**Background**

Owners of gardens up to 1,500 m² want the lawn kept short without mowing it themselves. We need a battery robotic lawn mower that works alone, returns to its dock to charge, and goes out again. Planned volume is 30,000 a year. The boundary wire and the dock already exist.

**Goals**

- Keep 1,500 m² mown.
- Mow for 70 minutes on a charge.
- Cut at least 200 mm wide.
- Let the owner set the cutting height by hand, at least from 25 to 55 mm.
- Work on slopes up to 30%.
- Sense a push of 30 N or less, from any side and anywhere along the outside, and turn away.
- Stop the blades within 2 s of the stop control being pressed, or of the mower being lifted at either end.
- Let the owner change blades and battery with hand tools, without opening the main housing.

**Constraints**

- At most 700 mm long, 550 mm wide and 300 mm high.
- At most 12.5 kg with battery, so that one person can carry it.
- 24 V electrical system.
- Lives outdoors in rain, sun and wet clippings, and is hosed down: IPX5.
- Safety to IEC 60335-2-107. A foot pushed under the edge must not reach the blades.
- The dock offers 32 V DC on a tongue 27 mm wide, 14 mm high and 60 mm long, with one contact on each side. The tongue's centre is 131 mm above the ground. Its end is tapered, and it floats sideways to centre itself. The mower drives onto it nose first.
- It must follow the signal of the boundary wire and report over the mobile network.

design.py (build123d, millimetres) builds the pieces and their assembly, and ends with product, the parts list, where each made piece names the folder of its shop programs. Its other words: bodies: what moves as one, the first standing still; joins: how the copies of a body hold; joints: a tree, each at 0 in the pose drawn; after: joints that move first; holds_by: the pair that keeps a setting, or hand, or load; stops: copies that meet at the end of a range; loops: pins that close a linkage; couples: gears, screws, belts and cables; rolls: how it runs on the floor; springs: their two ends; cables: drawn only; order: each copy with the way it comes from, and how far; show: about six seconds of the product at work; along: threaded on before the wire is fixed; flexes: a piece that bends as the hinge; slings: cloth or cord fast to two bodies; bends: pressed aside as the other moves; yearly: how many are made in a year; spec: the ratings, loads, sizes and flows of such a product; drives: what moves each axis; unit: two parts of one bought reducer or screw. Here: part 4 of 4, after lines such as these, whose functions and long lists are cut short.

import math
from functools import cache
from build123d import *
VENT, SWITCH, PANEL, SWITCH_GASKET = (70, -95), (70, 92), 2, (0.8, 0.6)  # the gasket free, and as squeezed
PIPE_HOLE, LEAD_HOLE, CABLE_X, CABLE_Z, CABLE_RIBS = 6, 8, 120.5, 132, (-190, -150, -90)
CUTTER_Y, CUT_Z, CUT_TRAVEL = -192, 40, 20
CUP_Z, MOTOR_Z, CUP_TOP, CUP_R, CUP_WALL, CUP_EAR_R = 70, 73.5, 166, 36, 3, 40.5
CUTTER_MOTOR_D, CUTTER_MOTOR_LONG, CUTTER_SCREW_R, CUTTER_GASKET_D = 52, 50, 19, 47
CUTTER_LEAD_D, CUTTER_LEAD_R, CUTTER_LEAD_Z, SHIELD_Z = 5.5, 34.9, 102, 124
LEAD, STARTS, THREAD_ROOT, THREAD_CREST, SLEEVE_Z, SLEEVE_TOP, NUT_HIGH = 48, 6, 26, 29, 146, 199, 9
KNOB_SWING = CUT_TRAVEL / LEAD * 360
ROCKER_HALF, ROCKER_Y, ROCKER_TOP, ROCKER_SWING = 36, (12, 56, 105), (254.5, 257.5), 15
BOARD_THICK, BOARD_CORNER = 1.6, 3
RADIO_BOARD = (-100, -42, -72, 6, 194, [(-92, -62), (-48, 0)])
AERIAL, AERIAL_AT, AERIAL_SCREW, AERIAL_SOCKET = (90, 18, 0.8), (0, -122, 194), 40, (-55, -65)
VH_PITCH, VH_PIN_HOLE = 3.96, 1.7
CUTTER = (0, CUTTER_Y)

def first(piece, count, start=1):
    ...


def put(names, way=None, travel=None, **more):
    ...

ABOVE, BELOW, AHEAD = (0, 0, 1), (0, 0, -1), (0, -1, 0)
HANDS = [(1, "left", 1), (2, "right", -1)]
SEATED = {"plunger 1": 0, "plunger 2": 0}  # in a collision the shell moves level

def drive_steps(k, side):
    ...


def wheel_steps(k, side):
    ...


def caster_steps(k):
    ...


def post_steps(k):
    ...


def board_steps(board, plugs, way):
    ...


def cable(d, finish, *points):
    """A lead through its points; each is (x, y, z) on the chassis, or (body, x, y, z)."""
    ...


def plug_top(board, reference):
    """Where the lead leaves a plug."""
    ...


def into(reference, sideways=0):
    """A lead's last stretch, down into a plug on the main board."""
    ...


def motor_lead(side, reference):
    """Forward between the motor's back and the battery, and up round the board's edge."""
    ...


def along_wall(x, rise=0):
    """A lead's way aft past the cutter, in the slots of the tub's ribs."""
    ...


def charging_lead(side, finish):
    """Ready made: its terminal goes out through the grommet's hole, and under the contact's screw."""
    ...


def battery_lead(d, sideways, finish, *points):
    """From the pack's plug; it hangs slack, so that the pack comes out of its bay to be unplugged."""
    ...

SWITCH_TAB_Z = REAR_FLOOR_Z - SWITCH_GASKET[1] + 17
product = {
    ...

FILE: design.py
    "drives": [
        *[{"joint": f"{hand} wheel", "by": [f"Drive stator-{k}", f"Drive rotor-{k}"], "rated": 3, "peak": 4.5, "speed": 180, "brake": False} for k, hand, _ in HANDS],
        {"joint": "disc", "by": ["Cutter stator-1", "Cutter rotor-1"], "rated": 0.19, "peak": 0.3, "speed": 15000, "brake": False},
    ],
    # Supply: battery, 21.6 V nominal and 25.2 V full, 7.3 A peak (cutter 4.5, wheels 2 x 1.1, the rest 0.6), through the main switch and a 10 A fuse (main board J1, with the thermistor's core);
    #   5 V at 1.2 A by a step-down that shuts off under about 18 V, for the brake relays, the motors' Hall sensors, the sounder and the radio board;
    #   3.3 V at 0.3 A by a regulator, for the controller, the front board and the console board.
    # Charging: 32 V from the dock, by the two contacts (J2), a 3 A fuse and a diode, into a charger chip that needs no controller: 1.6 A, then 25.2 V, and only while the pack is between 0 and 60 C.
    # Wheels: a three-phase bridge each, held to 1.1 A (4.5 N m) by a shunt and a comparator; phases and Hall encoder share an eight-core lead (J3, J4).
    # Cutter: three half bridges, held to 4.5 A (0.3 N m) by a shunt; its eight-core lead has phases of 0.75 mm2 and a 10 A plug (J5).
    # Brakes: a relay for each motor, which at rest parts it from its bridge and shorts its windings; the cutter's through 1 ohm a phase (5.2 A at first, still after 1.6 s).
    # Stop button: its magnet over two Hall switches on the console board (J6); either one drops all three relays at once, as do the controller, its watchdog and the main switch.
    # Collision: a three-axis Hall sensor under each of the shell's magnets, on the console board (J6, with the lamps) and the radio board (J7); they trip at 2 mm, and a 35 % slope gives under 1.
    # Lift and boundary coils: front board (J8). Modem, aerial and satellite receiver: radio board (J7). Tilt sensor and sounder: on the main board. There is no fan.
    # A wheel that runs without load or is blocked shows in its current, and stops the cutter too.
    # The cores of a lead are drawn as one round cable
    "cables": [
        battery_lead(2.2, 2.5, "red rubber", (44, 54, 117), (48, 78, 106), (50, 103, 108), (62, 106, 114), (SWITCH[0] - 4, SWITCH[1] + 3, 108), (SWITCH[0] - 3.5, SWITCH[1], SWITCH_TAB_Z)),
        cable(2.2, "red rubber", (SWITCH[0] + 3.5, SWITCH[1], SWITCH_TAB_Z), (71, 88, 116), (47, 74, 143), (24, 70, 168), (20, 63, 177), *into("J1", -VH_PITCH)),
        battery_lead(2.2, -2.5, "black rubber", (38, 54, 117), (34, 82, 106), (16, 100, 112), (8, 96, 140), (20, 80, 174), (24, 65, 181), *into("J1")),
        battery_lead(1.4, 0, "white rubber", (41, 54, 117), (37, 83, 106), (19, 103, 112), (11, 99, 140), (23, 82, 175), (28, 66, 182), *into("J1", VH_PITCH)),
        *[motor_lead(side, reference) for side, reference in ((1, "J3"), (-1, "J4"))],
        # the cutter's lead rises in the cup's slot, behind the nut's shield
        cable(CUTTER_LEAD_D, "black rubber", *[("cutter", 0, CUTTER_Y + r, z) for r, z in (
            (CUTTER_MOTOR_D / 2 + 3, CUTTER_LEAD_Z), (31, 111), (CUTTER_LEAD_R, SHIELD_Z), (CUTTER_LEAD_R, 134), (CUTTER_LEAD_R + 0.3, 144), (40, 155), (52, 160))],
              (0, -119, 146), (0, -98, 127), (0, -76, 134), (0, -72, 166), (0, -56, 183), *into("J5")),
        cable(4, "grey rubber", plug_top("front", "J1"), (5, -290, 148), (22, -279, 151), *along_wall(CABLE_X), (86, -36, 167), (40, 8, 166), (14, 30, 171), (2, 45, 172), *into("J8")),
        # each of the lid's two leads lies in a loop, so that the lid lifts far enough to unplug them
        cable(4, "grey rubber", plug_top("console", "J1"), (28, -15, 178), (21, -45, 180), (18, -82, 182), (31, -100, 183), (45, -82, 185), (44, -50, 187), (47, -10, 181), (53, 32, 175), (56, 48, 170), *into("J6", -1)),
        cable(4, "grey rubber", plug_top("radio", "J1"), (-80, -5, 177), (-88, -40, 179), (-89, -82, 182), (-76, -100, 183), (-62, -82, 184), (-61, -40, 184), (-60, 10, 178), (-57, 34, 175), (-56, 48, 170), *into("J7", 1)),
        cable(1.13, "black rubber", (*AERIAL_SOCKET, RADIO_BOARD[4] + BOARD_THICK + 2), (AERIAL_SOCKET[0], -74, 197.5), (-50, -84, 194), (-36, -97, 191), (-6, -104, 191.5), (0, AERIAL_AT[1] + 6, AERIAL_AT[2] - 0.6)),
        charging_lead(-1, "red rubber"), charging_lead(1, "black rubber"),
    ],
    "order": [
        put("Tub-1"), put(first("Lead grommet", 2), AHEAD, 15),
        {"group": "vent", "steps": [put("Vent-1"), put("Vent O-ring-1", ABOVE, 10)]}, put("@vent", BELOW, 25),
        {"group": "switch", "steps": [put("Main switch-1"), put("Switch gasket-1", ABOVE, 20)]}, put("@switch", BELOW, 25),
        *[step for k, _, side in HANDS for step in caster_steps(k) + drive_steps(k, side)],
        put(first("Guide rod", 2), ABOVE, 45), put("Cutter bellows-1", ABOVE, 90), put("Bellows ring-1", ABOVE, 90), put(first("Ring screw", 6), ABOVE, 45),
        {"group": "cutter", "steps": [
            put("Motor cup-1"), put("Cutter shaft seal-1", ABOVE, 105), put("Cutter gasket-1", ABOVE, 105), put(["Cutter stator-1", "Cutter rotor-1"], ABOVE, 125), put(first("Cutter screw", 4), BELOW, 35),
            {"group": "nut", "steps": [put("Height nut-1"), put("Guide bush-1", ABOVE, 12), put("Guide bush-2", BELOW, 12)]},
            put("@nut", ABOVE, 50), put(first("Height nut screw", 3), ABOVE, 20), put("Height sleeve-1", ABOVE, 32, lead=LEAD, at=[*CUTTER, CUP_TOP])]},
        put("@cutter", ABOVE, 160),
        put("Battery bridge-1", ABOVE, 60), put(first("Bridge screw", 4), ABOVE, 70),
        board_steps("Main board", ["Battery plug-1", "Power plug-1", "Cutter plug-1", *first("Motor plug", 2), *first("Signal plug", 3)], ABOVE), put("@Main board", ABOVE, 20),
        board_steps("Front board", ["Signal plug-4"], ABOVE), put("@Front board", ABOVE, 30), put(first("Board screw", 8), ABOVE, 35),
        put("Contact carrier-1", AHEAD, 20), put(first("Carrier screw", 2), AHEAD, 25),
        put(first("Charging contact", 2), AHEAD, 30), put(first("Ring terminal", 2), AHEAD, 40), put(first("Contact screw", 2), AHEAD, 35),
        board_steps("Console board", ["Signal plug-5"], BELOW), board_steps("Radio board", ["Signal plug-6"], BELOW),
        {"group": "key", "steps": [put("Magnet-1"), put("Start key-1", ABOVE, 10)]},
        {"group": "rocker", "steps": [put("Stop button-1"), put("@key", BELOW, 25), put(first("Key screw", 2), BELOW, 15)]},
        {"group": "console", "steps": [put("Console-1"), put(["Left strip-1", "Right strip-1"], ABOVE, 15), put("@rocker", ABOVE, 50), put("Rocker pin-1", (1, 0, 0), 100)]},
        {"group": "lid", "steps": [
            put("Lid-1"), put(first("Pipe grommet", 4), ABOVE, 10), put(first("Light pipe", 4), ABOVE, 25), put(["@Console board"], BELOW, 60), put(["@Radio board"], BELOW, 60), put(first("Board screw", 5, 9), BELOW, 65),
            put("Aerial-1", BELOW, 60), put(first("Aerial screw", 2), BELOW, 65),
            put("Detent spring-1", BELOW, 60), put(first("Detent screw", 2), BELOW, 65), put("Detent spring-2", ABOVE, 10), put(first("Detent screw", 2, 3), ABOVE, 15),
            put("Stem O-ring-1", ABOVE, 10), put("@console", ABOVE, 50), put(first("Console screw", 4), ABOVE, 55), *[step for k in (1, 2, 3, 4) for step in post_steps(k)]]},
        put("Lid seal-1", ABOVE, 100), put("@lid", ABOVE, 110), put(first("Lid screw", 14), ABOVE, 25),
        put("Knob-1", ABOVE, 35), put("Knob screw-1", ABOVE, 25), put("Knob cap-1", ABOVE, 15),
        put("Disc hub-1", BELOW, 22), put("Cutter screw-8", BELOW, 20), put("Hub set screw-1", (1, 0, 0), 12), put("Blade guard-1", BELOW, 25), put(first("Guard screw", 6), BELOW, 35),
        {"group": "disc", "steps": [put("Cutting disc-1"), put(first("Blade insert", 3), BELOW, 10), put(first("Blade", 3), BELOW, 10), put(first("Blade screw", 3), BELOW, 15)]},
        put("@disc", BELOW, 15), put(first("Cutter screw", 3, 5), BELOW, 20),
        {"group": "battery", "steps": [put("Battery-1"), put("Battery pad-1", ABOVE, 15)]}, put("@battery", BELOW, 60),
        {"group": "hatch", "steps": [put("Battery hatch-1"), put("Hatch seal-1", ABOVE, 10)]}, put("@hatch", BELOW, 20), put(first("Hatch screw", 4), BELOW, 20),
        *[step for k, _, side in HANDS for step in wheel_steps(k, side)],
        {"group": "frame", "steps": [put("Top frame-1"), put(first("Magnet", 2, 2), BELOW, 10), put(first("Post socket", 4), BELOW, 25), put(first("Socket screw", 8), BELOW, 25)]},
        {"group": "shell", "steps": [
            put("Skirt-1"), put("Bumper-1", AHEAD, 130), put("Hood-1", ABOVE, 100), put(first("Hood screw", 8), BELOW, 130), put("@frame", BELOW, 220), put(first("Frame screw", 10), BELOW, 180),
            put(["Trim-1"], ABOVE, 40), put("Nose tab-1", ABOVE, 30)]},
        put("@shell", ABOVE, 215),
    ],
    "show": [
        {"move": {"knob": -KNOB_SWING}, "seconds": 1},
        {"move": {"roll": 500, "disc": 2160}, "seconds": 2, "steady": True},
        {"move": {"post 3": 15, **SEATED, "disc": 2520}, "seconds": 0.4},
        {"move": {"post 3": 0, **SEATED, "left swivel": 180, "right swivel": 180, "roll": 300, "disc": 3600}, "seconds": 1.1},
        {"move": {"stop": ROCKER_SWING}, "seconds": 0.5},
        {"move": {"stop": 0, "knob": KNOB_SWING}, "seconds": 1},
    ],
    "spec": {"size": [500, 620, 260], "grams": 11000, "volts": 24, "watts": 36, "ip": 45, "run_hours": 1.17, "use": "outdoor, wet", "rpm": 2500},
}
